Hi, three fertilizer plants have now asked us for the same machine: a rail-mounted truck loading arm. It is a palletizing-type arm that runs on rails beside the truck lane and stacks filled bags in open trucks, so that nobody has to stand in the truck and carry. The bags weigh 50 kg, measure up to 700 x 500 x 140 mm, and come lying flat in single file off a conveyor that ends 2 m above the floor. I want at least 700 bags an hour, averaged over a whole truck. The bags split if they fall more than about 0.3 m.

The truck parks once and isn't shunted. Its body is up to 12 m long and 2.35 m wide inside, with the floor 1.3 m above the ground and sides that reach up to 4.0 m above the ground. Every layer must be reachable, from the floor up. The halls have 9 m clear under the roof trusses, and the trusses can take another 10 kN from us. There is 380 V three-phase and air at 6 bar. Fertilizer dust gets everywhere, so make it IP54. On site we have a crane that lifts 1.5 t, so no single lift may be heavier than that.

We'd build about 20 a year. Customers will pay around $180,000 with the feed from their conveyor included, so parts and labour have to stay near $120,000. Don't spend money on tooling that 20 a year can't pay back. How it's made, and by whom, is up to you.

---

**Over a four-metre wall and down to the floor**

The truck's sides decide the layout. From a runway on the floor, the arm would have to climb to 4 m and come down 2.7 m behind the wall, which needs links of nearly 3 m. I put the runway above the wall instead, with its deck at 4,700 mm. The carriage and base bring the shoulder to 4,700 + 750 + 10 + 560 = 6,020, so links of 1,280 and 1,350 pass over the side. The truck parks with its near wall 1,310 from the runway's centre line.

That arm can't reach the floor. With the lower arm level and the forearm hanging, the flange is at 6,020 − 1,350 − 250 = 4,420. The gripper's tines are 500 lower, which is 2.6 m above the truck's floor, and the bags may fall 0.3 m. A rigid 3 m slide on the flange would stand up to about 9 m when the flange travels at 6,000, and that is the roof. So only the gripper goes down, 3,000 mm on four flat belts, and the winch nests between its two spines when it is up. It opens 200 above the floor or the stack.

**Bringing the bags to the arm**

With a fixed pick point at the feed end the carriage would run 6 m each way on average. At 1 m/s that adds 12 s to a cycle of about 10 s. So a roller bed runs the full 14.4 m of the runway, and the carriage straddles it and picks 1.9 m downstream of itself. Only near the bed's far end must it first run back, by about 2 m. Seven fixed rollers brake a stray bag there. The bags behind could still push it off, so a 10 mm plate closes that end and stands 150 above the rollers, 10 more than a bag. Twenty bags end to end, at a friction of 0.3, push it with 20 × 490 N × 0.3 = 2.9 kN, and bend its foot with less than 100 N/mm². An incline of 22°, a 90° curve and a short belt lift the bags to the bed. The incline's tail takes them at 1.9 m. The curve has no leg and hangs from the roof on four rods of 2 kN.

The gripper takes two bags at a time. Each lies on two combs of seven 14 mm tines, which enter between 60 mm rollers at a pitch of 100, with 13 mm free on each side. Half a bag at the tip of a comb asks 245 N × 0.155 m = 38 N m. The 50 mm air cylinder gives 1,178 N × 0.195 m = 230 N m.

**Keeping the carriage on its rails**

The moving mass is about 2.4 t, still an estimate. Reaching the far row tilts the carriage with about 14 kN m, while its weight holds it down with 23.5 kN × 0.58 m = 13.6 kN m. Plain wheels would lift. I use six size 55 guide blocks, which are captive on two profile rails. The truck-side rail carries about 20 kN over the middle of the truck and 24 kN at the far row.

**What each axis needs and gets**

- Travel: 1 m in 1.6 s asks 1.67 m/s², or 4.0 kN. A 3 kW motor, a 10:1 gearbox and a rack give 2.8 kN rated and 8.1 kN peak. At the ends the energy is ½ × 2,400 × 1² = 1,200 J, and two buffers take 700 J each.
- Waist: a quarter turn in 1.6 s with about 3,300 kg m² asks 8.2 kN m. The 5.5 kW motor, through gears and a hollow 41:1 reducer, gives 12.25 kN m peak.
- Shoulder: the weights ask up to 7.9 kN m, and the reducer is rated at 4.9. A larger drive is one answer. I choose a spring balancer: with the lower arm level, 20 kN at a lever of 0.195 m takes about 4 kN m, and at most 4.3 is left. Waist, shoulder and forearm can then use the same type of motor, and shoulder and forearm the same 171:1 reducer, which helps the price.
- Forearm: it asks 4.8 kN m of 4.9 rated. Its motor sits at the shoulder and works through a crank and drive rod, so the elbow carries no motor.
- Flange: two levelling rods keep it vertical without a motor. For turning, about 40 kg m² at 2.5 rad/s² asks 100 N m of 440.
- Hoist: 95 kg of gripper and 125 kg of payload pull 2.16 kN. On a full coil of 55 mm radius that is 119 N m of the gearbox's 150, and 119 / 20 / 0.94 = 6.3 N m of the motor's 8. Each belt carries 540 N and breaks at 6.8 kN.

Docked, two pointed pins centre the gripper and the belts draw it up with 4 kN. Turning the arm raises that to an estimated 4.8 kN. A brake of 14 N m would hold 14 × 20 / 0.055 = 5.1 kN, which is too close, so the motor has one of 18 N m, which holds 18 × 20 / 0.055 = 6.5 kN. The 4.8 kN put 4,800 × 0.055 = 264 N m on the gearbox, which is over its rated 150 but under the 375 it bears at the peak. The docked 4 kN alone make 220 N m for about half of each cycle, so the gearbox's maker must confirm that load before the order. Carriage, waist and flange may move only in that state.

Let down, the gripper sways in wind. Taken as a solid plate of 0.6 m², it is pushed at 2 m/s with ½ × 1.2 × 2² × 1.2 × 0.6 = 1.7 N, and with about 2 N once its belts and hoses are counted. Empty it weighs 932 N, so on 3 m of belt it moves 3,000 × 2 / 932 = 6.4 mm, and in a sudden gust twice that, 13 mm. At the far row its air lines have about 15. So a wind gauge comes with the cabinet, for a mast beside the truck lane, level with the truck's sides, and above 2 m/s the controller keeps the gripper docked.

**Steel by the metre, iron by the pattern**

Twenty a year pays for wooden patterns but not for dies. The ten shaped parts of the arm, from base to drive rod, are sand-cast in ductile iron. Welded arms would need jigs and stress relief to get the same hollow shapes with bearing seats. The waist's gears are hobbed and the shafts of the main pivots turned, both from 42CrMo4.

The stand is sawn box section and laser-cut plate in S235. Its five columns are 600 mm square, 3 m apart. One 14.4 m runway would be too heavy to lift and too long to mill. I split it into three welded sections of 4.8 m, screwed to the columns and to each other. The two deck plates of a section weigh 2 × 2.4 × 1.26 × 0.02 × 7,850 = 950 kg, and with its beams it comes to 1.3 t. The rails lie on milled pads 2.28 m long, which are levelled with set screws and grouted, so no runway section has to go on a milling machine.

Motors, reducers, rails, racks, conveyor rollers, bearings and cylinders are bought.

**Lines, assembly and service**

The cabinet's cables rise inside the middle column. An energy chain beside the roller bed takes the arm's lines to the carriage, and from there they go up an 88 mm bore in the waist. The harness hangs free there for about a metre, so that it can twist 180° each way. The gripper's lines run inside both links, loop in a tray round the flange, and follow the gripper down as two spirals.

Assembly goes from the columns to the runway, track, roller bed and feed, then the carriage, which slides on from the end. The base, turntable, links, rods, balancer and gripper follow. Two screws through the balancer's cap hold its springs compressed, so it is hung and removed without load. A hatch in the lower arm opens onto the cable loop, and the main pivots have grease nipples.

**Against the brief**

- 700 bags an hour: to be tested. The cycle down to the truck's floor is 10.6 s, which is 680 an hour and short by itself. Upper layers are quicker, and I estimate 825 over a truck.
- Fall of 0.3 m: met by geometry. The tines open 200 above the stack, so a bag falls about 0.2 m.
- Truck body: length and layers met in wind of up to 2 m/s, width still open. Travel is 12.4 m. At the far row the gripper lies crosswise, centred 2,830 from the waist, with 60 mm from its steel parts to the far wall, about 15 from its air lines, and the tines able to go below their opening height. Beside the near wall the combs need room to open, so a row laid along it leaves a strip of about 0.2 m empty. A truck parked 15 mm too near uses up the room at the far wall, and nothing in the model finds where it stands. A scanner for its walls must be added, and the buyer asked whether the strip may stay empty.
- 9 m headroom: met. The highest point is the cable bow over the wrist, at about 8.1 m.
- 10 kN on the trusses: open. The four rods bring 8 kN; the pull of the two stays comes on top, and I haven't worked it out. That must be done before release, as only 2 kN is left for it. Rods and stays are the builder's work.
- Conveyor end at 2 m: met, with the belt at 1.9 m.
- 1.5 t a lift: met. The heaviest is a runway section at 1.3 t.
- 380 V and 6 bar: met. Rectified, 380 V gives the servo drives' 540 V, and the comb cylinders' force is reckoned at 6 bar.
- IP54: to be tested.
- $120,000: not costed; parts and labour must be priced before release. Stock sections, shared drives, sand castings and separately milled pads serve it.

Weak spots, which stay open: the forearm has only 1 to 2 % of its rated torque in hand, on estimated weights. Its torque must be worked out again from the finished parts, and above 4.9 kN m it needs a larger reducer. The hoist's brake of 18 N m may make its motor longer than the 228 mm drawn; behind it 300 − 5 − 193 = 102 mm are free up to the air hose, and the length must be checked before the motor is ordered. The docked belts' pull is an estimate, and must still be measured on the first machine. So must the hanging gripper's sway. The limit of 2 m/s is low and may cost loading time, and a stronger gust can still push the gripper against the far wall while it is down. The air lines should be rerouted inside the outline of the steel parts, and the buyer must tell us the wind in the lanes. The incline's motor is sized for a few bags at a time, not for a belt packed end to end. Eleven bags pull 11 × 490 N × sin 22° = 2.0 kN before friction, and it is rated for 85 / 0.047 = 1.8 kN. It needs more power, or a device ahead of it that spaces the bags.

design.py (build123d, millimetres) builds the pieces and their assembly, and ends with product, the parts list, where each made piece names the folder of its shop programs. Its other words: bodies: what moves as one, the first standing still; joins: how the copies of a body hold; joints: a tree, each at 0 in the pose drawn; stops: copies that meet at the end of a range; loops: pins that close a linkage; couples: gears, screws, belts and cables; springs: their two ends; cables: drawn only; order: each copy with the way it comes from, and how far; show: about six seconds of the product at work; stands: false if it is held, hung or bolted down; mounted: what a wall, door or bench holds; yearly: how many are made in a year; spec: the ratings, loads, sizes and flows of such a product; drives: what moves each axis; tools: tool points with their payload. Part 1 of 7:

FILE: design.py
"""Rail-mounted truck loading arm: a four-axis palletizer with a twin bag gripper on a belt hoist, on a carriage that travels over a roller bed."""

import math
from bisect import bisect
from collections import defaultdict, namedtuple
from contextlib import contextmanager
from functools import cache
from itertools import accumulate

from build123d import *


# ================================================================ Sizes

# Stand
COLUMN_W, COLUMN_H, COLUMN_PITCH, COLUMN_COUNT = 600, 4600, 3000, 5
COLUMN_WALL, PLATE_T, WELD_LAND, ANCHOR_PITCH = 10, 20, 15, 480
HAND_HOLE_D, HAND_HOLE_Z = 200, 200  # takes an arm and a spanner; at the foot of each column, behind the truck
PLATFORM_L, PLATFORM_W, PLATFORM_H = 14400, 1260, 100
DECK_PLATE_L, SECTION_L, BEAM_W, BEAM_WALL = 2400, 4800, 160, 6  # three sections of 1.3 t, spliced 600 from the second and the fourth column, where the runway bends least
PLATFORM_Z = COLUMN_H + PLATFORM_H
BEAM_H = PLATFORM_H - PLATE_T

# Track: size 55 profile rails, and a rack of 10 mm pitch
RAIL_Y, RAIL_W, RAIL_H, RAIL_SCREW_PITCH, RAIL_L, RAIL_COUNT = 580, 53, 44, 120, 2040, 7
PAD_L, PAD_W, DRIVE_PAD_W, PAD_T, PAD_STOCK = 2280, 70, 130, 20, 5  # the rails' seats, one pair to a deck plate, and what is milled off them and off the rack's
GROUT_T, LEVELLING_PITCH, LEVELLING_SPAN, LEVELLING_SCREW_L = 5, 600, 40, 20  # a pad stands on pairs of set screws, 2 to 10 over the deck as it comes, and is grouted
PAD_H = GROUT_T + PAD_T
BLOCK_PITCH, BLOCK_L, BLOCK_W, BLOCK_H = 750, 200, 100, 80
BLOCK_TOP = PAD_H + BLOCK_H
RACK_PITCH, RACK_W, RACK_BED_H, RACK_SCREW_PITCH, TRAVEL_TEETH = 10, 30, 60, 240, 20
RACK_L, RACK_COUNT, RACK_START = 1200, 11, -6240  # rails and racks butt on the pads, and bridge the gaps between them
TRAVEL_END = 6200
TRAVEL_DRIVE_X, TRAVEL_DRIVE_Y = 635, 464  # behind a leg
RACK_LINE = TRAVEL_DRIVE_Y + TRAVEL_TEETH * RACK_PITCH / (2 * math.pi)
RACK_Y = 509

# Roller bed
ROLLER_D, ROLLER_PITCH, ROLLER_Z, BED_W = 60, 100, 245, 760
ZONE_L, COMB_T, COMB_H, COMB_SLOT_W, COMB_SLOT_Z, COMB_FOOT, VENT_PITCH = 3600, 5, 272, 44, 190, 65, 900
FOOT_SCREW_PITCH, FOOT_SCREW_Y, AXLE_FLATS = 600, 342, 11
VENT_Z, VENT_SLOT = 100, (90, 30)
BRACKET_X = 1050  # each sensor stands behind a roller, between two of the tines' slots
BRAKE_ROLLERS = 7  # locked and lagged, at the bed's far end
BED_END_T, BED_STOP_H = 10, 425  # the plate behind them stands 150 over the rollers, and a bag 140
# One chain 08B-1 runs under the sprockets of each zone. Root diameters for 12, 38 and 21 teeth; their tips are 56.4, 161.2 and 92.6 across at most (ISO 606).
# Wheel and idler stand midway between two rollers, so that their teeth clear those of the rollers by 4, the idler's at either end of its slot
CHAIN_IN, CHAIN_T, CHAIN_END_X, CHAIN_TAKE_UP, SPROCKET_D, ZONE_WHEEL_D, CHAIN_IDLER_D = 21, 9, 1700, 10, 40, 145, 77
CHAIN_Y = CHAIN_IN - BED_W / 2
CHAIN_Z = ROLLER_Z - SPROCKET_D / 2 - CHAIN_T

# Feed conveyors
DRUM_CENTRES, BELT_W, DRUM_D, BELT_T, BELT_SIDE_H, BELT_SIDE_T, BELT_FRAME_W = 1940, 680, 90, 2, 150, 4, 740
DRUM_FACE, DRUM_CROWN, RETURN_ROLLER_D = 714, 0.5, 50
CURVE_R, CURVE_T, CURVE_ROLLERS, INCLINE_ANGLE, INCLINE_SECTIONS = 1100, 4, 15, 22, 4
GUARD_H, GUARD_TOP, GUARD_LEAD_L, GUARD_FLARE, POST_BELOW = 130, 155, 120, 20, 25
# The curve's guards stand on rods, 620 apart. Their leads open to 700 at the incline and close to 540 at the short belt, which centres a bag of 500 within 20.
GUARD_GAP, GUARD_ROD_D, GUARD_ROD_L = 620, 14, 140
TAKE_UP, INCLINE_SETBACK = (-30, 15), 105  # how far a tail drum slides in and out; the incline's starts further in, and so has 120 to go, 1.5 % of its centres

# Carriage
CARRIAGE_L, CARRIAGE_H, LEG_L, LEG_W, FOOT_T, FOOT_L = 1300, 750, 150, 100, 22, 1720
CROSS_W, CROSS_H, CARRIAGE_WALL, RIB_X = 120, 60, 6, 200
WEB_H, WEB_T, WEB_TOE = 120, 20, 30  # the sill on each foot makes it a beam: its three blocks take 7.3, 5.4 and 7.3 of the rail's 20 kN
FOOT_STOCK, DECK_PAD_T, DECK_PAD_STOCK, DRIVE_PLATE_T = 3, 10, 2, 12  # the feet and the arm's four pads are faced after welding

# Axes of the arm. In each link X runs along it and Y to the robot's left.
SHOULDER_X, SHOULDER_Z = 300, 560
LOWER_ARM_L, FOREARM_L, CRANK_L = 1280, 1350, 440
WRIST_OUT, WRIST_DROP = 240, 250
FRONT_LEVER_L, FRONT_LEVER_ANGLE = 490, 37
REAR_LEVER_L, REAR_LEVER_ANGLE = 370, 162
DRIVE_ROD_Y, FRONT_ROD_Y, REAR_ROD_Y = -115, 270, 430

CARRIAGE_X, WAIST_ANGLE, SHOULDER_ANGLE, FOREARM_ANGLE = -400, -3, 18, 48
WAIST_RANGE, SHOULDER_RANGE, FOREARM_RANGE, FLANGE_RANGE = (-180, 180), (-41, 90), (-17, 115), (-180, 180)

# Castings
DRAFT, STOCK, ROOF, CAST_WALL, LEAD_IN, TOOLING_D = 1.5, 3, 4.5, 11, 0.8, 9  # ROOF: the stock at the ridge of a drafted face
BASE_D, BASE_FLANGE_T, BASE_SKIRT_D, BASE_H, BASE_BOLT_CIRCLE = 660, 30, 560, 106, 610
TABLE_D, TABLE_BOTTOM, TABLE_FLOOR, TABLE_PARTING, TABLE_TOP = 600, 112, 210, 214, 232
CHEEK_D, CHEEK_IN, CHEEK_OUT = 390, 228, 315
OUTPUT_Y, HUB_Y, ARM_HUB_D = 195, 200, 320  # output faces of the shoulder reducers, and the rims that centre on them
COUNTERWEIGHT_D, COUNTERWEIGHT_IN, COUNTERWEIGHT_OUT = 200, -270, -395
FORK_GAP, ELBOW_EAR_Y, WRIST_EAR_Y, LINK_HUB_Y = 111, 172, 154, 283
BOWL_D, BOWL_BOTTOM, BOWL_FLOOR, BOWL_RIM = 290, -170, -120, -50

# Waist gears, module 3
MODULE, PINION_TEETH, IDLER_TEETH, RING_TEETH, GEAR_ANGLE = 3, 21, 54, 92, 205
GEAR_Z, GEAR_W, BACKLASH, CHAMBER_FLOOR, COVER_Z, COVER_T = 176, 30, 0.15, 150, 240, 20
WAIST_OUTPUT_Z, CABLE_TUBE_D = 40, 100

# Main pivots (elbow, link, wrist) on bearings 33012, and rod ends on double-row bearings 40 x 74 x 40
HUB_D, HUB_W, SHAFT_D, SLEEVE_D, TAPER_D, TAPER_W, SEAL_D, SEAL_W, COVER_SPIGOT = 150, 190, 60, 70, 95, 27, 85, 8, 8
PIN_D, EYE_D, EYE_W, EYE_GAP, EYE_BEARING_D, EYE_BEARING_W, EYE_LIP, LUG_W, TAIL_W = 40, 110, 50, 5, 74, 40, 6, 60, 130
EYE_NECK, ROD_TUBE_D, ROD_TUBE_WALL, ROD_SOCKET = 105, 40, 4, 30

# Balancer
TRUNNION_X, BALANCER_Y, BALANCER_ARM = -340, 188, 205
CAN_D, CAN_REAR, CAN_FRONT, CAN_HALF_W, POST_W = 264, -285, 295, 140, 40
CAN_BORE, SPRING_SEAT, PISTON_ROD_D, PISTON_BACK, ROD_END_L = 236, 275, 45, 695, 85
Coil = namedtuple("Coil", "wire outer coils")
OUTER_COIL, INNER_COIL, SPRING_FREE = Coil(23, 228, 8), Coil(18, 176, 10.5), 600  # nested, 67 N/mm: 4.4 kN with the lower arm upright, 20 kN with it level

# Gripper
GRIPPER_L, GRIPPER_PLATE_T, BAG_X, HANGER_SPAN, HANGER_T = 1520, 12, 400, 654, 6
SPINE_Y, SPINE_W, SPINE_H = 110, 40, 60
COMB_Y, COMB_Z, COMB_SHAFT_D, TINE_D, TINE_COUNT, COMB_SWING = 230, -165, 30, 14, 7, 36
COMB_SHAFT_WALL = 4
JAW_LEVER_X, JAW_PIN, JAW_ANCHOR, HOLDER_STROKE = 146, (275, 30), (-245, 30), 150
BRIDGE_X, BRIDGE_T = (-660, -BAG_X, BAG_X, 660), 8

# Hoist: a winch under the gripper's plate, between the spines, lets the gripper down into the truck on four flat belts
HOIST_STROKE, DOCK_GAP = 3000, 10  # docked, the spines stay so far under the plate
HOIST_BELT_W, HOIST_BELT_T, DEAD_TURNS = 12, 2, 2
REEL_X, REEL_DROP, REEL_CORE_D, REEL_D, REEL_TRACK, REEL_CHEEK, REEL_BORE, REEL_KEY = 137, 63, 60, 116, 13, 2.5, 25, 8  # key DIN 6885, 8 x 7
WINCH_W, WINCH_H, WINCH_PILOT, WINCH_REACH = 100, 110, 50, 102  # the gearbox, the pilot on its foot, and from its output to the motor's face
BELT_ROLLER_D, BELT_ROLLER_Z, HOIST_LUG_T = 50, -45, 8
DOCK_PIN_Y, DOCK_PIN_D, DOCK_PIN_L, DOCK_TIP_D, DOCK_TIP_L, DOCK_PLAY = 166, 25, 210, 5, 30, 0.5
DOCK_BUSH_D, DOCK_BUSH_H, DOCK_MOUTH_D, DOCK_BUFFER_T = 60, 44, 50, 8
SPIRALS = [(10, 110, 11.5), (8, 88, 14.5)]  # the air hose and the bus lead follow it as two coils: diameter, coil and turns

# Signal box on the turntable
BOX_X, BOX_L, BOX_W, BOX_H, BOX_WALL, BOARD_L, BOARD_W, BOARD_T, BOARD_Z = 335, 130, 200, 56, 10, 90, 150, 1.6, 20

# Bought drives, to catalogue sizes
Motor = namedtuple("Motor", "flange pilot circle screw length shaft shaft_l key end_screw")
BIG_MOTOR = Motor(180, 114.3, 200, 12, 245, 35, 79, 10, 10)
TRAVEL_MOTOR = Motor(130, 110, 145, 8, 250, 22, 55, 6, 8)
WRIST_MOTOR = Motor(130, 110, 145, 8, 205, 22, 55, 6, 8)
HOIST_MOTOR = Motor(100, 95, 115, 6, 228, 19, 40, 6, 6)
SHAFT_SHOULDER = -6  # each plain shaft ends on a shoulder just under the pilot
Reducer = namedtuple("Reducer", "output bore case length flange flange_from flange_to case_circle case_screw case_count output_circle output_screw output_count")
WAIST_REDUCER = Reducer(300, 136, 380, 125, 440, 45, 75, 412, 12, 16, 230, 16, 12)
ARM_REDUCER = Reducer(250, 50, 284, 137, 336, 95, 120, 310, 12, 16, 190, 16, 12)
WRIST_REDUCER = Reducer(140, 36, 186, 84, 228, 36, 56, 208, 8, 12, 92, 10, 8)
CHEEK_SEAT = OUTPUT_Y + ARM_REDUCER.flange_from
ADAPTER_T, ADAPTER_CIRCLE, TOOL_FLANGE_D, TOOL_FLANGE_T = 25, 267, 160, 24

# Metric screws: pitch, clearance hole, head, key. All are grade 10.9, zinc-flake coated, and set with thread locker, which also seals open threads.
SCREWS = {3: (0.5, 3.4, 5.5, 2.5), 4: (0.7, 4.5, 7, 3), 5: (0.8, 5.5, 8.5, 4), 6: (1, 6.6, 10, 5), 8: (1.25, 9, 13, 6), 10: (1.5, 11, 16, 8), 12: (1.75, 13.5, 18, 10), 14: (2, 15.5, 21, 12), 16: (2, 17.5, 24, 14), 20: (2.5, 22, 30, 17)}
SLIP, TIGHT, KEYED, PIN_GRIP = 0.04, 0.01, 0.01, 0.02  # off a shaft that slides in, on one that carries a bearing, off a keyed one, and off the hole of a pressed pin
PILOT_PLAY, RING_GRIP = 0.16, 0.02  # off a reducer's large pilots, and off the seat of a bearing's outer ring
CENTRED, BUSH_GRIP, BUSH_CLOSES = 0.03, 0.06, 0.06  # off a pilot that centres a motor on its reducer; on a pressed bush, and what its bore then loses
# Each arm axis is zeroed by a pair of reamed holes: a pin at the shoulder and the crank, a two-pin gauge at the waist and the flange
DATUM_D, DATUM_R = 10, 182

# ================================================================ Geometry helpers

ON_FLOOR = (Align.CENTER, Align.CENTER, Align.MIN)
LEAN = math.tan(math.radians(DRAFT))


def polar(radius, angle):
    return radius * math.cos(math.radians(angle)), radius * math.sin(math.radians(angle))


def ring(circle, count, start=0.0):
    return [polar(circle / 2, start + 360 * k / count) for k in range(count)]


def row(pitch, count):
    return [(k - (count - 1) / 2) * pitch for k in range(count)]


def corners(length, width):
    return [(x, y) for x in row(length, 2) for y in row(width, 2)]


def up(z, x=0, y=0):
    return Plane((x, y, z), (1, 0, 0), (0, 0, 1))


def down(z, x=0, y=0):
    return Plane((x, y, z), (1, 0, 0), (0, 0, -1))


def side(way, y, x=0, z=0):
    """A face at y that looks to the left (way 1) or to the right (way -1)."""
    return Plane((x, y, z), (1, 0, 0), (0, way, 0))


def end(way, x, y=0, z=0):
    return Plane((x, y, z), (0, 1, 0), (way, 0, 0))


def radial(radius, angle, z, way=1, x0=0):
    """A face on an upright cylinder about x0, which looks outward (way 1) or inward (way -1)."""
    x, y = polar(1, angle)
    return Plane((x0 + radius * x, radius * y, z), (0, 0, 1), (way * x, way * y, 0))


def outline(*rounds):
    """A face whose edge runs anticlockwise round circles (x, y, radius); a negative radius is a hollow corner, 0 a sharp one."""
    pairs = list(zip(rounds, rounds[1:] + rounds[:1]))
    normals = [math.atan2(b[1] - a[1], b[0] - a[0]) - math.acos((a[2] - b[2]) / math.dist(a[:2], b[:2])) for a, b in pairs]
    on = lambda c, normal: (c[0] + c[2] * math.cos(normal), c[1] + c[2] * math.sin(normal))
    edges = []
    for (a, b), first, second in zip(pairs, normals, normals[1:] + normals[:1]):
        edges.append(Edge.make_line(on(a, first), on(b, first)))
        if b[2]:
            turn = (second - first) % math.tau - math.tau * (b[2] < 0)
            edges.append(Edge.make_three_point_arc(on(b, first), on(b, first + turn / 2), on(b, second)))
    return Face(Wire(edges))


def both_sides(*rounds):
    """An outline that is symmetric about Y, from its right half."""
    return outline(*rounds, *((-x, y, r) for x, y, r in reversed(rounds)))


def drum(plane, *profile):
    """The solid that (radius, height) points sweep about the plane's normal."""
    return plane * Solid.revolve(Face(Wire.make_polygon([(r, 0, z) for r, z in profile])), 360, Axis.Z)


def barrel(plane, d, start, stop):
    return Solid.make_cylinder(d / 2, stop - start, plane.offset(start))


def boss(plane, d, start, stop, parting):
    """A round boss along the pull, d across at the parting, with draft both ways."""
    levels = sorted({start, stop, min(max(parting, start), stop)})
    return drum(plane, (0, start), *((d / 2 - LEAN * abs(z - parting), z) for z in levels), (0, stop))


def lying(d, y0, y1, x=0, edge=0):
    """A round boss along Y, across the pull. Its ends have a degree of draft from the parting at z = 0."""
    less = d * math.tan(math.radians(1))
    with BuildPart() as part:
        add(barrel(side(1, 0, x), d, y0 - 0.01, y1 + 0.01))
        if edge:
            fillet(part.edges().filter_by(GeomType.CIRCLE), edge)
        with BuildSketch(Plane.YZ.offset(x)):
            Polygon((y0, 0), (y0 + less, -d), (y1 - less, -d), (y1, 0), (y1 - less, d), (y0 + less, d), align=None)
        extrude(amount=d, both=True, mode=Mode.INTERSECT)
    return part.part


def block(*levels):
    """A drafted block through rounded rectangles (z, x0, x1, y0, y1, corner radius)."""
    faces = [Pos(0, 0, z) * outline((x0 + r, y0 + r, r), (x1 - r, y0 + r, r), (x1 - r, y1 - r, r), (x0 + r, y1 - r, r)) for z, x0, x1, y0, y1, r in levels]
    return Solid.make_loft([face.outer_wire() for face in faces], ruled=True)


def upright(shape, y0, y1, height, edge):
    """A cast wall with an outline in X and Z. It is y0 to y1 thick at that height, thicker below, and has round edges."""
    low, high = shape.bounding_box().min.Y, shape.bounding_box().max.Y + 5
    with BuildPart() as wall:
        extrude(Plane.XZ * shape, amount=500, both=True)
        with BuildSketch(Plane.YZ):
            Polygon(*((y + way * LEAN * (height - z), z) for y, way, z in ((y0, -1, low - 5), (y1, 1, low - 5), (y1, 1, high), (y0, -1, high))), align=None)
        extrude(amount=900, both=True, mode=Mode.INTERSECT)
        flanks = [face for face in wall.faces() if abs(face.normal_at().Y) > 0.9]
        fillet([e for face in flanks for e in face.edges() if e.center().Z > low + 0.1], edge)
    return wall.part


def section(x, y0, y1, z0, z1, n, mid, slope, side):
    """The outline across X at x: y0 to y1 wide at height mid, z0 to z1 high. n: 2 an ellipse, 3 full, 6 nearly square; (above, below) if they differ. Both halves lean in from mid by slope, the draft."""
    y, half, edges = (y0 + y1) / 2, (y1 - y0) / 2, []
    for high, power in zip((z1 - mid, z0 - mid), n if isinstance(n, tuple) else (n, n)):
        if abs(high) < 1e-6:
            edges.append(Edge.make_line((x, y1, mid), (x, y0, mid)))
            continue
        lean = min(slope * abs(high), 0.6 * half)
        turns = [k * math.pi / 400 for k in range(401)]
        rise = [abs(math.sin(t)) ** (2 / power) if 0 < k < 400 else 0 for k, t in enumerate(turns)]
        fine = [Vector(x, y + (half - lean * r) * math.copysign(abs(math.cos(t)) ** (2 / power), math.cos(t)), mid + high * r) for t, r in zip(turns, rise)]
        run = [0, *accumulate((b - a).length for a, b in zip(fine, fine[1:]))]
        spots = [(bisect(run, s := run[-1] * k / 12) - 1, s) for k in range(1, 12)]
        points = [fine[0], *(fine[i] + (fine[i + 1] - fine[i]) * ((s - run[i]) / (run[i + 1] - run[i])) for i, s in spots), fine[-1]]
        ways = [Vector(0, -lean, way * high).normalized() * (run[-1] / 12) for way in (1, -1)]
        edges.append(Edge.make_spline(points, ways, parameters=list(range(13)), scale=False))
    return Wire([edges[side < 0], Edge.make_line((x, y0, mid), (x, y1, mid))] if side else edges)


def rounded(s, depth, how):
    """Rows that close the end s over depth: a "dome", a barrel about "y" or "z" (which narrows at its tip, for draft), or "flat" with an edge of that radius."""
    x, y0, y1, z0, z1, n, mid = s
    y, out = (y0 + y1) / 2, []
    for f in (0.12, 0.2, 0.3, 0.4, 0.5, 0.6, 0.7, 0.8, 0.87, 0.93, 0.97, 0.99, 1):
        fy, fz = {"dome": (f, f), "y": (1, f), "z": (f, 1 - (1 - f) ** 4 * 1.3), "flat": (1, 1)}[how]
        edge = abs(depth) * (1 - f) * (how == "flat")
        out.append((x + depth * (1 - math.sqrt(1 - f * f)), y + (y0 - y) * fy + edge, y + (y1 - y) * fy - edge, mid + (z0 - mid) * fz + edge, mid + (z1 - mid) * fz - edge, n, mid))
    return out


def even(rows):
    """Rows at even steps, on curves that pass through the given ones and never overshoot them: a loft through uneven sections bulges."""
    flat = [(*r[:5], *(r[5] if isinstance(r[5], tuple) else (r[5], r[5])), r[6]) for r in rows]
    steps = [math.hypot(b[0] - a[0], max(abs(v - u) for u, v in zip(a[1:5], b[1:5]))) for a, b in zip(flat, flat[1:])]
    rates = [[(v - u) / h for u, v in zip(a, b)] for a, b, h in zip(flat, flat[1:], steps)]
    slopes = [rates[0], *([2 * p * q / (p + q) if p * q > 0 else 0 for p, q in zip(a, b)] for a, b in zip(rates, rates[1:])), rates[-1]]
    out, count = [], min(max(round(sum(steps) / 15), 20), 40)
    for i in range(count):
        s, k = i * sum(steps) / (count - 1), 0
        while k < len(steps) - 1 and s > steps[k]:
            s, k = s - steps[k], k + 1
        t, h = s / steps[k], steps[k]
        r = [(1 + 2 * t) * (1 - t) ** 2 * a + t * (1 - t) ** 2 * h * p + t * t * (3 - 2 * t) * b + t * t * (t - 1) * h * q for a, b, p, q in zip(flat[k], flat[k + 1], slopes[k], slopes[k + 1])]
        out.append((*r[:5], (r[5], r[6]), r[7]))
    return out


def laid(rows, wall, start, end, past):
    rows = [(*r[:5], r[5] if len(r) > 5 else 2.5, r[6] if len(r) > 6 else (r[3] + r[4]) / 2) for r in rows]
    if wall:
        slope = lambda k, i: (rows[min(k + 1, len(rows) - 1)][i] - rows[max(k - 1, 0)][i]) / (rows[min(k + 1, len(rows) - 1)][0] - rows[max(k - 1, 0)][0])
        rows = [(r[0], *(r[i] + wall * math.hypot(1, slope(k, i)) * (1 if i % 2 else -1) for i in range(1, 5)), *r[5:]) for k, r in enumerate(rows)]
    for way, how in ((1, start), (-1, end)):
        first, rest = (rows[0], rows[1:]) if way > 0 else (rows[-1], rows[-2::-1])
        first = (first[0] + way * (wall if how else -past * bool(wall)), *first[1:])
        rows = ((rounded(first, way * max(how[0] - wall, 1), how[1]) if how else [first]) + rest)[::way]
    return even(rows)


def body(rows, wall=0.0, start=None, end=None, side=0, past=1.0, draft=1.5, at=Plane.XY):
    """A smooth solid along X through rows (x, y0, y1, z0, z1, n, mid); n and mid may be left off; mid = z0 (a flat bottom) is for solid bodies with square or dome ends only.
    start, end: (depth, "dome", "y", "z" or "flat") closes that end inside the first or last x, round or with an edge radius, and the next row lies further in than depth; None cuts it square and leaves it open.
    With wall: the room inside, which runs past an open end. side: 1 or -1 gives only what lies above or below mid; a room then reaches 1 past it, so that a half shell is the one less the other. at: where X, Y and Z lie."""
    rows = [(*r[:6], r[6] - side * bool(wall)) for r in laid(rows, wall, start, end, past)]
    near = [(rows[max(k - 1, 0)], rows[min(k + 1, len(rows) - 1)]) for k in range(len(rows))]
    steep = [min(math.hypot(1, max(abs(b[1] - a[1]), abs(b[2] - a[2])) / (b[0] - a[0])), 4) for a, b in near]
    return Solid.make_loft([at * section(*r, math.tan(math.radians(draft)) * s, side) for r, s in zip(rows, steep)])


# ================================================================ Machined features

Cut = namedtuple("Cut", "how plane d depth spots")
CENTRE = [(0, 0)]


def faced(plane, d, spots=CENTRE, clear=STOCK + 3):
    return Cut("faced", plane, d, clear, spots)


def seat(plane, d, depth, spots=CENTRE):
    """An H7 bore with a lead-in."""
    return Cut("seat", plane, d, depth, spots)


def recess(plane, d, depth, spots=CENTRE):
    return Cut("recess", plane, d, depth, spots)


def drilled(plane, d, depth, spots=CENTRE):
    return Cut("drilled", plane, d, depth, spots)


def reamed(plane, d, depth, spots=CENTRE):
    return Cut("reamed", plane, d, depth, spots)


def bored(plane, d, depth, spots=CENTRE):
    """An H7 bore through one wall, with a lead-in. Two that face away from each other are reamed or honed in one pass."""
    return Cut("bored", plane, d, depth, spots)


def clear(plane, screw, depth, spots=CENTRE):
    return drilled(plane, SCREWS[screw][1], depth, spots)


def sunk(plane, screw, depth, spots=CENTRE):
    """A clearance hole for a countersunk screw, ISO 10642."""
    return Cut("sunk", plane, screw, depth, spots)


def tapped(plane, screw, depth, spots=CENTRE):
    return Cut("tapped", plane, screw, depth, spots)


def tapped_through(plane, screw, thickness, spots=CENTRE):
    return tapped(plane, screw, thickness + 2 * SCREWS[screw][0] + 0.5, spots)


def tooling(plane, depth, spots):
    """Holes by which a casting is clamped on the machine; they stay as drains."""
    return Cut("tooling", plane, TOOLING_D, depth, spots)


def cut_profile(cut):
    r, deep = cut.d / 2, -cut.depth
    if cut.how == "faced":
        return [(0, 0), (r, 0), (r, cut.depth), (0, cut.depth)]
    if cut.how in ("seat", "reamed", "bored"):
        return [(0, 0), (r + LEAD_IN, 0), (r, -LEAD_IN), (r, deep), (0, deep)]
    if cut.how == "sunk":
        head, hole = 1.12 * cut.d, SCREWS[cut.d][1] / 2
        return [(0, 0), (head, 0), (hole, hole - head), (hole, deep), (0, deep)]
    if cut.how == "tapped":
        pitch = SCREWS[cut.d][0]
        return [(0, 0), (r, 0), (r, deep), (r - pitch / 2, deep), (r - pitch / 2, deep - 2 * pitch), (0, deep - 2 * pitch)]
    return [(0, 0), (r, 0), (r, deep), (0, deep)]


def machine(*cuts):
    """Takes the features out of the piece that is being built."""
    for cut in cuts:
        tool = drum(Plane.XY, *cut_profile(cut))
        add([cut.plane.location * Pos(*spot) * tool for spot in cut.spots], mode=Mode.SUBTRACT)


# A turned piece: steps of (diameter, length) from z = 0 up, outside and inside, and what is drilled in it afterwards. A mouth opens the top of the bore at 45 degrees.
Turned = namedtuple("Turned", "outside inside cuts edge mouth", defaults=((), (), 0.5, 0))


def contour(steps, edge, way):
    """(radius, z) along the outside (way 1) or the inside (way -1), with every proud edge chamfered."""
    points, z = [], 0
    for k, (d, length) in enumerate(steps):
        r = d / 2
        for other, at, inward in ((k - 1, z, 1), (k + 1, z + length, -1)):
            drop = way * (r - steps[other][0] / 2) if 0 <= other < len(steps) else math.inf
            c = min(edge, drop / 2) if d and drop > 0 else 0
            points += [(r - way * c, at), (r, at + inward * c)][::inward] if c else [(r, at)]
        z += length
    return points


def half_section(piece):
    length = sum(step[1] for step in piece.outside)
    inside = contour(piece.inside or [(0, length)], piece.edge, -1)
    if piece.mouth:
        bore = piece.inside[-1][0]
        inside[-2:] = (bore / 2, length - (piece.mouth - bore) / 2), (piece.mouth / 2, length)
    return contour(piece.outside, piece.edge, 1), inside


def turned(piece):
    outside, inside = half_section(piece)
    with BuildPart() as part:
        with BuildSketch(Plane.XZ):
            Polygon(*outside, *inside[::-1], align=None)
        revolve(axis=Axis.Z)
        machine(*piece.cuts)
    return part.part


# A sawn length of rectangular tube along X, from 0; a wall of 0 is a solid bar.
Sawn = namedtuple("Sawn", "width height wall length cuts", defaults=((),))


def sawn(piece):
    with BuildPart() as part:
        with BuildSketch(Plane.YZ):
            if piece.wall:
                RectangleRounded(piece.width, piece.height, 2 * piece.wall)
                RectangleRounded(piece.width - 2 * piece.wall, piece.height - 2 * piece.wall, piece.wall, mode=Mode.SUBTRACT)
            else:
                Rectangle(piece.width, piece.height)
        extrude(amount=piece.length)
        machine(*piece.cuts)
    return part.part


def plate(shape, thickness, *cuts):
    with BuildPart() as part:
        extrude(shape, amount=thickness)
        machine(*cuts)
    return part.part


# A folded sheet along X: its web lies on z = 0, and flanges of the given outer heights rise at its -Y and +Y edges.
Folded = namedtuple("Folded", "length width thickness radius flanges")


def folded(piece, windows=None, *cuts):
    t, r, half = piece.thickness, piece.radius, piece.width / 2
    with BuildPart() as part:
        with BuildSketch(Plane.YZ) as section:
            Rectangle(piece.width, t, align=(Align.CENTER, Align.MIN))
            for way, high in zip((-1, 1), piece.flanges):
                if high:
                    with Locations((way * (half - t / 2), 0)):
                        Rectangle(t, high, align=(Align.CENTER, Align.MIN))
                    fillet(section.vertices().sort_by_distance((way * half, 0, 0))[0], r + t)
                    fillet(section.vertices().sort_by_distance((way * (half - t), t, 0))[0], r)
        extrude(amount=piece.length / 2, both=True)
        if windows:
            extrude(windows, amount=t, mode=Mode.SUBTRACT)
        machine(*cuts)
    return part.part


def casting(skin, room, cuts):
    """A casting with its stock, less what the cores take, machined."""
    with BuildPart() as part:
        add(skin)
        if room is not None:
            add(room, mode=Mode.SUBTRACT)
        machine(*cuts)
    return part.part


def gear_outline(module, teeth, backlash=BACKLASH):
    """Involute teeth of 20 degrees, with the root fillet that a hob leaves; the first stands on +X."""
    pitch_r, pressure, nose = module * teeth / 2, math.radians(20), 0.33 * module
    base_r, tip_r, sunk_by = pitch_r * math.cos(pressure), pitch_r + module, 1.25 * module - nose
    involute = lambda r: math.tan(a := math.acos(min(base_r / r, 1))) - a
    half = lambda r: math.degrees((math.pi * module / 2 - backlash) / (2 * pitch_r) + involute(pitch_r) - involute(r))
    land = math.pi * module / 4 + backlash / 2 - sunk_by * math.tan(pressure) - nose / math.cos(pressure)

    def root(normal):
        across, out = polar(nose, 90 - normal)
        rolled_on = sunk_by * math.tan(math.radians(normal))
        x, y = rolled_on + across, pitch_r - sunk_by - out
        return math.hypot(x, y), 180 / teeth - math.degrees(math.atan2(x, y) - (rolled_on - land) / pitch_r)

    fillet_marks = [root(normal) for normal in (0, 50, 70)]
    flank_marks = [fillet_marks[-1], *((r, half(r)) for r in ((2 * fillet_marks[-1][0] + tip_r) / 3, tip_r))]
    edges = []
    for k in range(teeth):
        at = lambda mark, way, turn=0: polar(mark[0], 360 * (k + turn) / teeth + way * mark[1])
        edges += [Edge.make_three_point_arc(*(at(mark, way) for mark in marks)) for way in (-1, 1) for marks in (fillet_marks, flank_marks)]
        edges += [Edge.make_line(at(flank_marks[-1], -1), at(flank_marks[-1], 1)), Edge.make_line(at(fillet_marks[0], 1), at(fillet_marks[0], -1, 1))]
    return Face(Wire(edges))


# ================================================================ Base and turntable

FRONT_LEVER, REAR_LEVER = polar(FRONT_LEVER_L, FRONT_LEVER_ANGLE), polar(REAR_LEVER_L, REAR_LEVER_ANGLE)
EYE_OFFSET = EYE_GAP + EYE_W / 2  # from a lug's face to the middle of its rod


def case_ring(reducer):
    return ring(reducer.case_circle, reducer.case_count, 180 / reducer.case_count)


def output_ring(reducer):
    return ring(reducer.output_circle, reducer.output_count, 180 / reducer.output_count)


def motor_ring(motor):
    return ring(motor.circle, 4, 45)


BASE_BOLTS, BASE_DOWELS, BASE_DOWEL_D = ring(BASE_BOLT_CIRCLE, 8, 22.5), ring(BASE_BOLT_CIRCLE, 2, 90), 20
BASE_PAD_Z, BASE_HEAD_SINK = WAIST_OUTPUT_Z + 5, 18
O_RING_D, O_RING_CORD, O_RING_STEP_D, O_RING_STEP = 114, 3, 121.5, 2.3  # round the pilot of each large motor, and under the cable tube
TUBE_FLANGE_D, TUBE_FLANGE_T, TUBE_SCREWS = 152, 6, ring(136, 4, 45)
TUBE_SEAT_Z = WAIST_OUTPUT_Z - TUBE_FLANGE_T - 0.3
TUBE_THREADS = tapped(up(TUBE_SEAT_Z), 5, 13, TUBE_SCREWS)
BASE_CUTS = [
    tooling(up(BASE_FLANGE_T), BASE_FLANGE_T + 2, ring(420, 4, 45)),
    faced(down(0), BASE_D + 10),
    recess(down(0), 28, BASE_HEAD_SINK, output_ring(WAIST_REDUCER)),
    faced(up(BASE_PAD_Z), WAIST_REDUCER.output + 36),
    seat(up(BASE_PAD_Z), WAIST_REDUCER.output, BASE_PAD_Z - WAIST_OUTPUT_Z),
    recess(up(WAIST_OUTPUT_Z), TUBE_FLANGE_D, WAIST_OUTPUT_Z - TUBE_SEAT_Z),
    recess(up(TUBE_SEAT_Z), O_RING_STEP_D, O_RING_STEP),
    TUBE_THREADS,
    reamed(radial(BASE_SKIRT_D / 2 + 0.8, 0, 85), DATUM_D, 11),
    faced(up(BASE_FLANGE_T), 36, BASE_BOLTS),
    clear(up(WAIST_OUTPUT_Z), WAIST_REDUCER.output_screw, WAIST_OUTPUT_Z, output_ring(WAIST_REDUCER)),
    clear(up(BASE_FLANGE_T), 20, BASE_FLANGE_T + 1, BASE_BOLTS),
    reamed(down(0), BASE_DOWEL_D, BASE_FLANGE_T + 4, BASE_DOWELS),
]


@cache
def base_skin():
    rim, skirt, pad, hole, top = BASE_D / 2, BASE_SKIRT_D / 2, WAIST_REDUCER.output / 2 + 14, CABLE_TUBE_D / 2, BASE_FLANGE_T + 2
    with BuildPart() as skin:
        with BuildSketch(Plane.XZ) as section:
            Polygon((hole, -STOCK), (pad + 6, -STOCK), (pad + 12, 10), (skirt - 34, 10), (skirt - 28, -STOCK), (rim - 0.5, -STOCK), (rim, 12), (rim - 1, top), (skirt + 2, top), (skirt, BASE_H),
                    (skirt - 18, BASE_H), (skirt - 21, BASE_FLANGE_T), (pad + 1, BASE_FLANGE_T), (pad, BASE_PAD_Z + STOCK), (hole, BASE_PAD_Z + STOCK), (hole - 1, 12), align=None)
            fillet([v for v in section.vertices() if v.Y in (10, top, BASE_H, BASE_FLANGE_T)], 4)
        revolve(axis=Axis.Z)
    return skin.part


@cache
def make_base():
    return casting(base_skin(), None, BASE_CUTS)


IDLER_AT = polar(MODULE * (RING_TEETH + IDLER_TEETH) / 2, GEAR_ANGLE)
PINION_AT = polar(MODULE * (RING_TEETH + 2 * IDLER_TEETH + PINION_TEETH) / 2, GEAR_ANGLE)
COVER_DISCS = [((0, 0), 364), (IDLER_AT, 224), (PINION_AT, 236)]  # the gear cover lies over the ring gear, the idler and the pinion
COVER_SCREWS = [
    *(polar(167, GEAR_ANGLE + angle) for angle in range(60, 301, 40)),
    *((IDLER_AT[0] + x, IDLER_AT[1] + y) for x, y in ring(205, 2, GEAR_ANGLE + 90)),
    *((PINION_AT[0] + x, PINION_AT[1] + y) for x, y in ring(212, 4)[2:]),
]
COVER_DOWELS, COVER_DOWEL_D, COVER_DOWEL_L = [polar(167, GEAR_ANGLE + angle) for angle in (80, 280)], 8, 24  # they fix the pinion's mesh
COVER_SLOT_L, COVER_DOWEL_SINK = 10, COVER_DOWEL_L / 2 + 2  # the cover takes the first dowel in a hole, and the second in a blind slot that points at the first
TABLE_SEAT_Z, TABLE_BOLT_Z = WAIST_OUTPUT_Z + WAIST_REDUCER.flange_to, TABLE_TOP - 2
WAIST_CASE_RING = ring(WAIST_REDUCER.case_circle, WAIST_REDUCER.case_count, GEAR_ANGLE + 180 / WAIST_REDUCER.case_count)
TABLE_BOLTS = [(TABLE_BOLT_Z, WAIST_CASE_RING[1:-1]), (CHAMBER_FLOOR, [WAIST_CASE_RING[0], WAIST_CASE_RING[-1]])]  # two of the sixteen lie under the idler
EAR_X, EAR_Z, EAR_Y = SHOULDER_X + REAR_LEVER[0], SHOULDER_Z + REAR_LEVER[1], REAR_ROD_Y - EYE_OFFSET
TRUNNION_D, TRUNNION_SEAT_D, TRUNNION_RING = 30, 36, ring(58, 4, 45)
TRUNNION_FACES = [side(way, BALANCER_Y + way * (CAN_HALF_W + 4 + POST_W), TRUNNION_X, SHOULDER_Z) for way in (1, -1)]
CHEEK_FACES = [side(way, way * CHEEK_SEAT, SHOULDER_X, SHOULDER_Z) for way in (1, -1)]
LIFT_PADS = [side(way, way * 318, 170, 220) for way in (1, -1)]
BOX_SCREWS, BOX_Z = corners(BOX_L - 40, BOX_W + 24), TABLE_TOP + 4
IDLER_PIN_D, IDLER_PIN_SEAT = 25, 24
FEED_PAD_X, FEED_PAD_Y, FEED_PAD_TOP = (160, 270), (CHEEK_IN + 2, 270), 450  # on the inside of each cheek, so that the riser feeds the reducer's housing
MOTOR_CLAMP_THREAD = tapped(up(TABLE_TOP), 6, 14, [(-195, -262)])  # its clamp holds the forearm motor's cables under the crank's counterweight
EAR_SPOT_FACE = faced(side(-1, EAR_Y - LUG_W, EAR_X, EAR_Z), 60)
TURNTABLE_CUTS = [
    tooling(up(TABLE_TOP + 1), 26, [*((x, y) for x in (320, 410) for y in (-195, -45, 45, 195)), *((-330, y) for y in (100, 190, 280)), (-120, 305)]),
    *(tooling(side(way, way * 295), 60, [(x, -way * z) for x, z in ((55, 275), (140, 370), (300, 270), (400, 320))]) for way in (1, -1)),
    tooling(side(1, 412), 80, [(-255, -310), (-150, -330), (EAR_X, -480), (EAR_X, -590)]),
    faced(down(TABLE_SEAT_Z), WAIST_REDUCER.flange + 30),
    seat(down(TABLE_SEAT_Z), WAIST_REDUCER.case, 30),
    *(faced(up(COVER_Z, *at), d + 1) for at, d in COVER_DISCS),
    faced(up(TABLE_BOLT_Z), 22, TABLE_BOLTS[0][1]),
    faced(up(CHAMBER_FLOOR, *IDLER_AT), 112),
    seat(up(CHAMBER_FLOOR, *IDLER_AT), IDLER_PIN_D - PIN_GRIP, IDLER_PIN_SEAT),
    faced(up(BOX_Z, BOX_X), 32, BOX_SCREWS),
    *(faced(face.offset(CHEEK_OUT - CHEEK_SEAT), CHEEK_D + 6) for face in CHEEK_FACES),
    *(recess(face.offset(CHEEK_OUT - CHEEK_SEAT), ARM_REDUCER.flange + 4, CHEEK_OUT - CHEEK_SEAT) for face in CHEEK_FACES),
    *(seat(face, ARM_REDUCER.case, 40) for face in CHEEK_FACES),
    *(faced(pad, 216, clear=8) for pad in LIFT_PADS),
    *(recess(pad, 56, 14) for pad in LIFT_PADS),
    *(faced(face, 80) for face in TRUNNION_FACES),
    faced(side(1, EAR_Y, EAR_X, EAR_Z), 60),
    EAR_SPOT_FACE,
    reamed(side(-1, EAR_Y - LUG_W, EAR_X, EAR_Z), PIN_D, LUG_W + 2),
    *(reamed(face, TRUNNION_SEAT_D, POST_W + 6) for face in TRUNNION_FACES),
    *(tapped(face, 8, 18, TRUNNION_RING) for face in TRUNNION_FACES),
    *(tapped(face, ARM_REDUCER.case_screw, 28, case_ring(ARM_REDUCER)) for face in CHEEK_FACES),
    *(tapped(pad, 16, 24, corners(100, 90)) for pad in LIFT_PADS),
    *(clear(up(z), WAIST_REDUCER.case_screw, z - TABLE_SEAT_Z + 1, bolts) for z, bolts in TABLE_BOLTS),
    reamed(radial(TABLE_D / 2 - 13, 0, 135), DATUM_D, 16),
    *(reamed(side(way, way * CHEEK_OUT, SHOULDER_X + x, SHOULDER_Z + z), DATUM_D, CHEEK_OUT - CHEEK_IN + 2) for way, x, z in ((1, 0, DATUM_R), (-1, -DATUM_R, 0))),
    MOTOR_CLAMP_THREAD,
    reamed(up(COVER_Z), COVER_DOWEL_D - PIN_GRIP, COVER_DOWEL_SINK, COVER_DOWELS),
    tapped(up(COVER_Z), 8, 18, COVER_SCREWS),
    tapped(up(BOX_Z, BOX_X), 6, 16, BOX_SCREWS),
]

@cache
def turntable_skin():
    """A floor on a drum, two cheeks for the shoulder reducers, two posts for the balancer, and an ear for the rear levelling rod."""
    plan = outline((420, -266, 50), (420, 266, 50), (75, 356, -40), (-10, 362, 40), (-370, 340, 60), (-356, -196, 70), (-20, -166, 150))
    cheek = outline((-170, TABLE_TOP - 10, 0), (458, TABLE_TOP - 10, 0), (SHOULDER_X, SHOULDER_Z, 150), (-40, 450, -150), (-125, 248, 36))
    post = outline((TRUNNION_X - 62, TABLE_TOP - 10, 0), (TRUNNION_X + 62, TABLE_TOP - 10, 0), (TRUNNION_X, SHOULDER_Z, 52))
    ear = outline((EAR_X - 75, TABLE_TOP - 10, 0), (EAR_X + 68, TABLE_TOP - 10, 0), (EAR_X, EAR_Z, 46))
    web = outline((TRUNNION_X, TABLE_TOP - 10, 0), (EAR_X, TABLE_TOP - 10, 0), (EAR_X - 20, 520, 15), (-200, 450, -80), (TRUNNION_X + 15, 470, 15))
    skirt, hub = TABLE_D / 2, WAIST_REDUCER.flange / 2 + 12
    with BuildPart() as skin:
        extrude(up(TABLE_PARTING) * plan, amount=TABLE_TOP - TABLE_PARTING, taper=4)
        extrude(up(TABLE_PARTING) * plan, amount=TABLE_FLOOR - TABLE_PARTING, taper=4)
        add(drum(Plane.XY, (skirt - 26, TABLE_BOTTOM), (skirt - 14, TABLE_BOTTOM), (skirt - 12, 160), (skirt - 2, 168), (skirt, TABLE_FLOOR + 2), (skirt - 29, TABLE_FLOOR + 2)))
        add(boss(Plane.XY, 2 * hub, TABLE_SEAT_Z - STOCK, TABLE_FLOOR + 2, TABLE_PARTING))
        add([boss(up(0, *IDLER_AT), 216, 118, TABLE_FLOOR + 2, TABLE_PARTING), boss(up(0, *PINION_AT), 126, 138, TABLE_FLOOR + 2, TABLE_PARTING)])
        add([boss(up(0, *at), d, TABLE_TOP - 2, COVER_Z + STOCK, TABLE_TOP) for at, d in COVER_DISCS])
        add([boss(up(0, BOX_X + x, y), 26, TABLE_TOP - 2, BOX_Z + STOCK, TABLE_TOP) for x, y in BOX_SCREWS])
        for way in (1, -1):
            across = lambda a, b: sorted((way * a, way * b))
            add(upright(cheek, *across(252, 278), SHOULDER_Z, 8))
            housing = barrel(side(way, 0, SHOULDER_X, SHOULDER_Z), CHEEK_D, CHEEK_IN, CHEEK_OUT + STOCK)
            add(housing.fillet(10, housing.edges().filter_by(GeomType.CIRCLE)))
            add(block(*((z, *FEED_PAD_X, *across(*FEED_PAD_Y), 8) for z in (TABLE_TOP - 2, FEED_PAD_TOP))))
            add(block((128, 110, 200, *across(256, 280), 8), (TABLE_FLOOR + 2, 108, 450, *across(253, 283), 8)))
            add(block((150, 97, 243, *across(272, 320), 8), (TABLE_PARTING, 95, 245, *across(270, 322), 8), (290, 97, 243, *across(272, 320), 8)))
        add(block((TABLE_TOP - 2, 430, 462, -262, 262, 10), (335, 436, 456, -258, 258, 9)))
        for face, way in zip(TRUNNION_FACES, (1, -1)):
            add(upright(post, *sorted((face.origin.Y + way * 2.5, face.origin.Y - way * (POST_W - 1))), SHOULDER_Z, 8))
        add(upright(ear, EAR_Y - LUG_W - 2, EAR_Y + 2, EAR_Z, 10).split(side(-1, EAR_Y + 2)))
        add(upright(web, 350, 364, SHOULDER_Z, 5))
    return skin.part


@cache
def gear_chamber():
    """The room for the waist reducer and the three gears, with its core prints."""
    case = WAIST_REDUCER.case / 2
    with BuildPart() as room:
        add(drum(Plane.XY, (0, 80), (case - 6, 80), (case - 4, 140), (case + 2, 146), (case + 1, 208), (153, 212), (151, 275), (0, 275)))
        add([boss(up(0, *IDLER_AT), 188, CHAMBER_FLOOR + STOCK, 275, TABLE_PARTING), boss(up(0, *PINION_AT), 98, CHAMBER_FLOOR + STOCK, 275, TABLE_PARTING)])
    return room.part


def cheek_room(way):
    """The cored bore of a cheek, relieved behind the reducer's seat."""
    case = ARM_REDUCER.case / 2
    return drum(side(way, 0, SHOULDER_X, SHOULDER_Z), (0, CHEEK_IN - 5), (case + 2, CHEEK_IN - 5), (case + 2, CHEEK_SEAT - 38), (case - 4, CHEEK_SEAT - 32), (case - 4, CHEEK_SEAT + STOCK),
                (case + 24, CHEEK_SEAT + STOCK), (case + 24, CHEEK_OUT + 8), (0, CHEEK_OUT + 8))


@cache
def make_turntable():
    return casting(turntable_skin(), [gear_chamber(), cheek_room(1), cheek_room(-1)], TURNTABLE_CUTS)


TUBE_SEAL_D, TUBE_SEAL_W = 120, 12
COVER_EARTH_R, COVER_EARTH_ANGLE = 150, 45
COVER_NIPPLES = tapped_through(up(COVER_T), 8, COVER_T, ring(220, 2, 135))  # grease in and out
COVER_EARTH = tapped(up(COVER_T), 6, 13, [polar(COVER_EARTH_R, COVER_EARTH_ANGLE)])
HARNESS_REACH, HARNESS_FOOT_T, HARNESS_CLAMP_W, HARNESS_SCREWS = 115, 10, 30, [(0, y) for y in row(110, 2)]  # a harness clamp: from its foot to its middle
HARNESS_BRACKET = Folded(130, 55, 5, 6, (0, 142))  # holds the upper clamp over the waist's axis
HARNESS_BRACKET_X, HARNESS_BRACKET_SCREWS = HARNESS_REACH + HARNESS_BRACKET.thickness - HARNESS_BRACKET.width / 2, [(x, -10) for x in row(90, 2)]
HARNESS_HIGH = HARNESS_BRACKET.flanges[1] - HARNESS_CLAMP_W / 2
COVER_BRACKET_THREADS = tapped(up(COVER_T, HARNESS_BRACKET_X), 8, 14, [(y, x) for x, y in HARNESS_BRACKET_SCREWS])
GEAR_COVER_CUTS = [
    seat(up(COVER_T), TUBE_SEAL_D, TUBE_SEAL_W),
    seat(up(COVER_T - O_RING_STEP, *PINION_AT), BIG_MOTOR.pilot, 4),
    tapped_through(up(COVER_T, *PINION_AT), BIG_MOTOR.screw, COVER_T, motor_ring(BIG_MOTOR)),
    tooling(up(COVER_T), COVER_T + 1, COVER_SCREWS),
    recess(up(COVER_T, *PINION_AT), O_RING_STEP_D, O_RING_STEP),
    reamed(down(0), COVER_DOWEL_D, COVER_T + 2, [(x, -y) for x, y in COVER_DOWELS[:1]]),
    COVER_NIPPLES,
    COVER_EARTH,
    COVER_BRACKET_THREADS,
]


def dowel_slot():
    with BuildSketch() as slot:
        with Locations(COVER_DOWELS[1]):
            SlotOverall(COVER_SLOT_L, COVER_DOWEL_D, rotation=GEAR_ANGLE + 90)
    return slot.face()


@cache
def make_gear_cover():
    """It lies metal to metal on the turntable, with liquid flange sealant."""
    with BuildSketch() as shape:
        for at, d in COVER_DISCS:
            with Locations(at):
                Circle(d / 2)
        Circle(CABLE_TUBE_D / 2 + 3, mode=Mode.SUBTRACT)
        with Locations(PINION_AT):
            Circle(45, mode=Mode.SUBTRACT)
    with BuildPart() as cover:
        add(plate(shape.sketch, COVER_T, *GEAR_COVER_CUTS))
        extrude(dowel_slot(), amount=COVER_DOWEL_SINK, mode=Mode.SUBTRACT)
    return cover.part


@cache
def make_harness_bracket():
    t, upright_face = HARNESS_BRACKET.thickness, side(1, HARNESS_BRACKET.width / 2, 0, HARNESS_HIGH)
    return folded(HARNESS_BRACKET, None, clear(up(t), 8, t, HARNESS_BRACKET_SCREWS), clear(upright_face, 8, t, [(y, x) for x, y in HARNESS_SCREWS]))


def toothed(blank, teeth):
    with BuildPart() as gear:
        add(turned(blank))
        extrude(gear_outline(MODULE, teeth), amount=sum(step[1] for step in blank.outside), mode=Mode.INTERSECT)
    return gear.part


SLEEVE_PILOT, RING_GEAR_SCREWS = 132, ring(152, 6)
RING_GEAR = Turned([(MODULE * (RING_TEETH + 2), GEAR_W)], [(SLEEVE_PILOT, GEAR_W)], [clear(up(GEAR_W), 8, GEAR_W + 1, RING_GEAR_SCREWS)])
IDLER = Turned([(MODULE * (IDLER_TEETH + 2), GEAR_W + 4)], [(52 - RING_GRIP, GEAR_W), (46, 4)])  # on two bearings 6205
PINION_L = COVER_Z + COVER_T + SHAFT_SHOULDER - GEAR_Z + 2  # its hub reaches up to the shaft's shoulder
PINION = Turned([(MODULE * (PINION_TEETH + 2), GEAR_W + 4), (52, PINION_L - GEAR_W - 4)], [(BIG_MOTOR.shaft, PINION_L)])
KEYWAY_TOP = BIG_MOTOR.shaft / 2 + 3.3  # DIN 6885, 10 x 8
IDLER_PIN = Turned([(IDLER_PIN_D + TIGHT, IDLER_PIN_SEAT - 1 + GEAR_Z - CHAMBER_FLOOR + GEAR_W), (32, COVER_Z - GEAR_Z - GEAR_W)])  # the cover holds it down
IDLER_SPACER = Turned([(32, GEAR_Z - CHAMBER_FLOOR)], [(25.2, GEAR_Z - CHAMBER_FLOOR)])
PINION_WASHER = Turned([(44, 7)], cuts=[sunk(up(7), 10, 8)])
CABLE_TUBE_L, CABLE_TUBE_BORE = COVER_Z + COVER_T + 12 - WAIST_OUTPUT_Z, 88
TUBE_SPIGOT = O_RING_STEP - 0.2  # inside the O-ring
CABLE_TUBE = Turned([(O_RING_D, TUBE_SPIGOT), (TUBE_FLANGE_D - 0.2, TUBE_FLANGE_T), (CABLE_TUBE_D, CABLE_TUBE_L)], [(CABLE_TUBE_BORE, TUBE_SPIGOT + TUBE_FLANGE_T + CABLE_TUBE_L)],
                    [sunk(up(TUBE_SPIGOT + TUBE_FLANGE_T), 5, TUBE_FLANGE_T + 1, TUBE_SCREWS)], 0.8)
ADAPTER_SCREWS = ring(ADAPTER_CIRCLE, 8, 22.5)
ADAPTER_NIPPLES = tapped_through(up(ADAPTER_T + 4), 8, ADAPTER_T + 4, ring(216, 2))  # grease in and out
ADAPTER_PILOT = 252
MOTOR_ADAPTER = Turned([(ADAPTER_PILOT - CENTRED, 4), (ARM_REDUCER.case, ADAPTER_T)], [(90, ADAPTER_T - 4), (BIG_MOTOR.pilot, 8 - O_RING_STEP), (O_RING_STEP_D, O_RING_STEP)],
                       [clear(up(ADAPTER_T + 4), 8, ADAPTER_T + 1, ADAPTER_SCREWS), tapped(up(ADAPTER_T + 4), BIG_MOTOR.screw, 21, motor_ring(BIG_MOTOR)), ADAPTER_NIPPLES], 0.4)


@cache
def make_ring_gear():
    return toothed(RING_GEAR, RING_TEETH)


@cache
def make_idler():
    return toothed(IDLER, IDLER_TEETH)


@cache
def make_pinion():
    with BuildPart() as pinion:
        add(toothed(PINION, PINION_TEETH))
        Box(KEYWAY_TOP, BIG_MOTOR.key, PINION_L, align=(Align.MIN, Align.CENTER, Align.MIN), mode=Mode.SUBTRACT)
    return pinion.part


@cache
def make_idler_pin():
    return turned(IDLER_PIN)


@cache
def make_idler_spacer():
    return turned(IDLER_SPACER)


@cache
def make_pinion_washer():
    return turned(PINION_WASHER)


@cache
def make_cable_tube():
    return turned(CABLE_TUBE)


@cache
def make_motor_adapter():
    return turned(MOTOR_ADAPTER)


# ================================================================ Lower arm and crank

# Rows: x along the link, y0 to y1 across, z0 to z1 high, fullness of the section, height of the parting
LOWER_ARM_ROWS = [(0, -124, 152, -148, 148, 5, 0), (130, -128, 156, -138, 138, 5, 0), (300, -140, 162, -112, 112, 5, 0), (520, -166, 168, -102, 102, 5, 0),
                  (800, -168, 168, -97, 97, 5, 0), (1040, -168, 168, -90, 90, 5, 0), (1230, -168, 168, -82, 82, 5, 0), (LOWER_ARM_L + 80, -168, 168, -80, 80, 5, 0)]
FRONT_SCOOP_ROWS = [(270, -52, 72, -150, -120, 3, -135), (420, -66, 74, -130, -96, 3, -115), (800, -72, 72, -122, -91, 3, -108), (985, -66, 66, -122, -94, 3, -108)]
CROTCH_X, HATCH_X, HATCH_Z, HATCH_L, HATCH_W, CABLE_WINDOW_X = 1050, 700, 106, 180, 150, 330
CABLE_WINDOW_Y, CABLE_WINDOW_Z, WINDOW_D = 20, 105, 70  # each cable window takes a grommet
HATCH_SCREWS = corners(HATCH_L - 36, HATCH_W - 36)
BALANCER_LUG_Y = BALANCER_Y - 25
SHAFT_RING = ring(100, 6, 30)
# A ball bearing 6024 between the lower arm and the crank: the drive rod's pull closes here, and both cheeks carry the arm
HUB_BEARING_BORE, HUB_BEARING_D, HUB_BEARING_W, ARM_BACK_Y, CROTCH_HOLE = 120, 180, 28, -132, 80


def hub_cuts(face):
    """The rim that centres a link on a shoulder reducer, and the threads for its bolts."""
    rim = face.offset(HUB_Y - OUTPUT_Y)
    return [faced(rim, 286), seat(rim, ARM_REDUCER.output, HUB_Y - OUTPUT_Y), tapped(face, ARM_REDUCER.output_screw, 32, output_ring(ARM_REDUCER))]


LOWER_ARM_CUTS = [
    *(tooling(side(way, way * 172), 54, [(230, 60), (230, -60), (640, 45), (640, -45), (1000, 0)]) for way in (1, -1)),
    *hub_cuts(side(1, OUTPUT_Y)),
    faced(side(-1, ARM_BACK_Y), HUB_BEARING_D + 40),
    seat(side(-1, ARM_BACK_Y), HUB_BEARING_D, HUB_BEARING_W + 2),  # the outer ring slides in, with anti-fretting paste, and floats between the two reducers
    reamed(side(1, 158, DATUM_R), DATUM_D, 16),
    *(faced(side(way, way * ELBOW_EAR_Y, LOWER_ARM_L), HUB_D) for way in (1, -1)),
    faced(side(1, BALANCER_LUG_Y, 0, BALANCER_ARM), 128),
    faced(side(-1, BALANCER_LUG_Y - LUG_W, 0, BALANCER_ARM), 58),
    reamed(side(-1, BALANCER_LUG_Y - LUG_W, 0, BALANCER_ARM), PIN_D, LUG_W + 2),
    *(bored(side(way, way * ELBOW_EAR_Y, LOWER_ARM_L), SLEEVE_D, ELBOW_EAR_Y - FORK_GAP + 2) for way in (1, -1)),
    tapped(side(-1, -ELBOW_EAR_Y, LOWER_ARM_L), 8, 18, SHAFT_RING),
    tapped(up(HATCH_Z, HATCH_X), 6, 12, HATCH_SCREWS),
]


def fork_gap(start, stop, deep):
    """The gap between two ears, which opens away from the parting."""
    wide = FORK_GAP + LEAN * deep
    return block((-deep, start - LEAN * deep, stop, -wide, wide, 40), (0, start, stop, -FORK_GAP, FORK_GAP, 40), (deep, start - LEAN * deep, stop, -wide, wide, 40))


@cache
def lower_arm_skin():
    with BuildPart() as skin:
        add(body(LOWER_ARM_ROWS, end=(80, "y")))
        add(body(FRONT_SCOOP_ROWS, start=(60, "z"), end=(60, "z")), mode=Mode.SUBTRACT)
        add([lying(ARM_HUB_D, ARM_BACK_Y, 162, edge=12), lying(HUB_BEARING_D + 30, ARM_BACK_Y - ROOF, ARM_BACK_Y + 10)])
        add(lying(278, 145, HUB_Y + ROOF))
        add(lying(HUB_D - 10, -ELBOW_EAR_Y - ROOF, ELBOW_EAR_Y + ROOF, LOWER_ARM_L))
        add(fork_gap(CROTCH_X, LOWER_ARM_L + 200, 120), mode=Mode.SUBTRACT)
        add(upright(outline((-85, 110, 0), (85, 110, 0), (0, BALANCER_ARM, 44)), BALANCER_LUG_Y - LUG_W - 2, BALANCER_LUG_Y + 2, BALANCER_ARM, 8))
        add(block((88, HATCH_X - HATCH_L / 2 - 4, HATCH_X + HATCH_L / 2 + 4, -HATCH_W / 2 - 4, HATCH_W / 2 + 4, 22), (HATCH_Z, HATCH_X - HATCH_L / 2, HATCH_X + HATCH_L / 2, -HATCH_W / 2, HATCH_W / 2, 18)))
    return skin.part
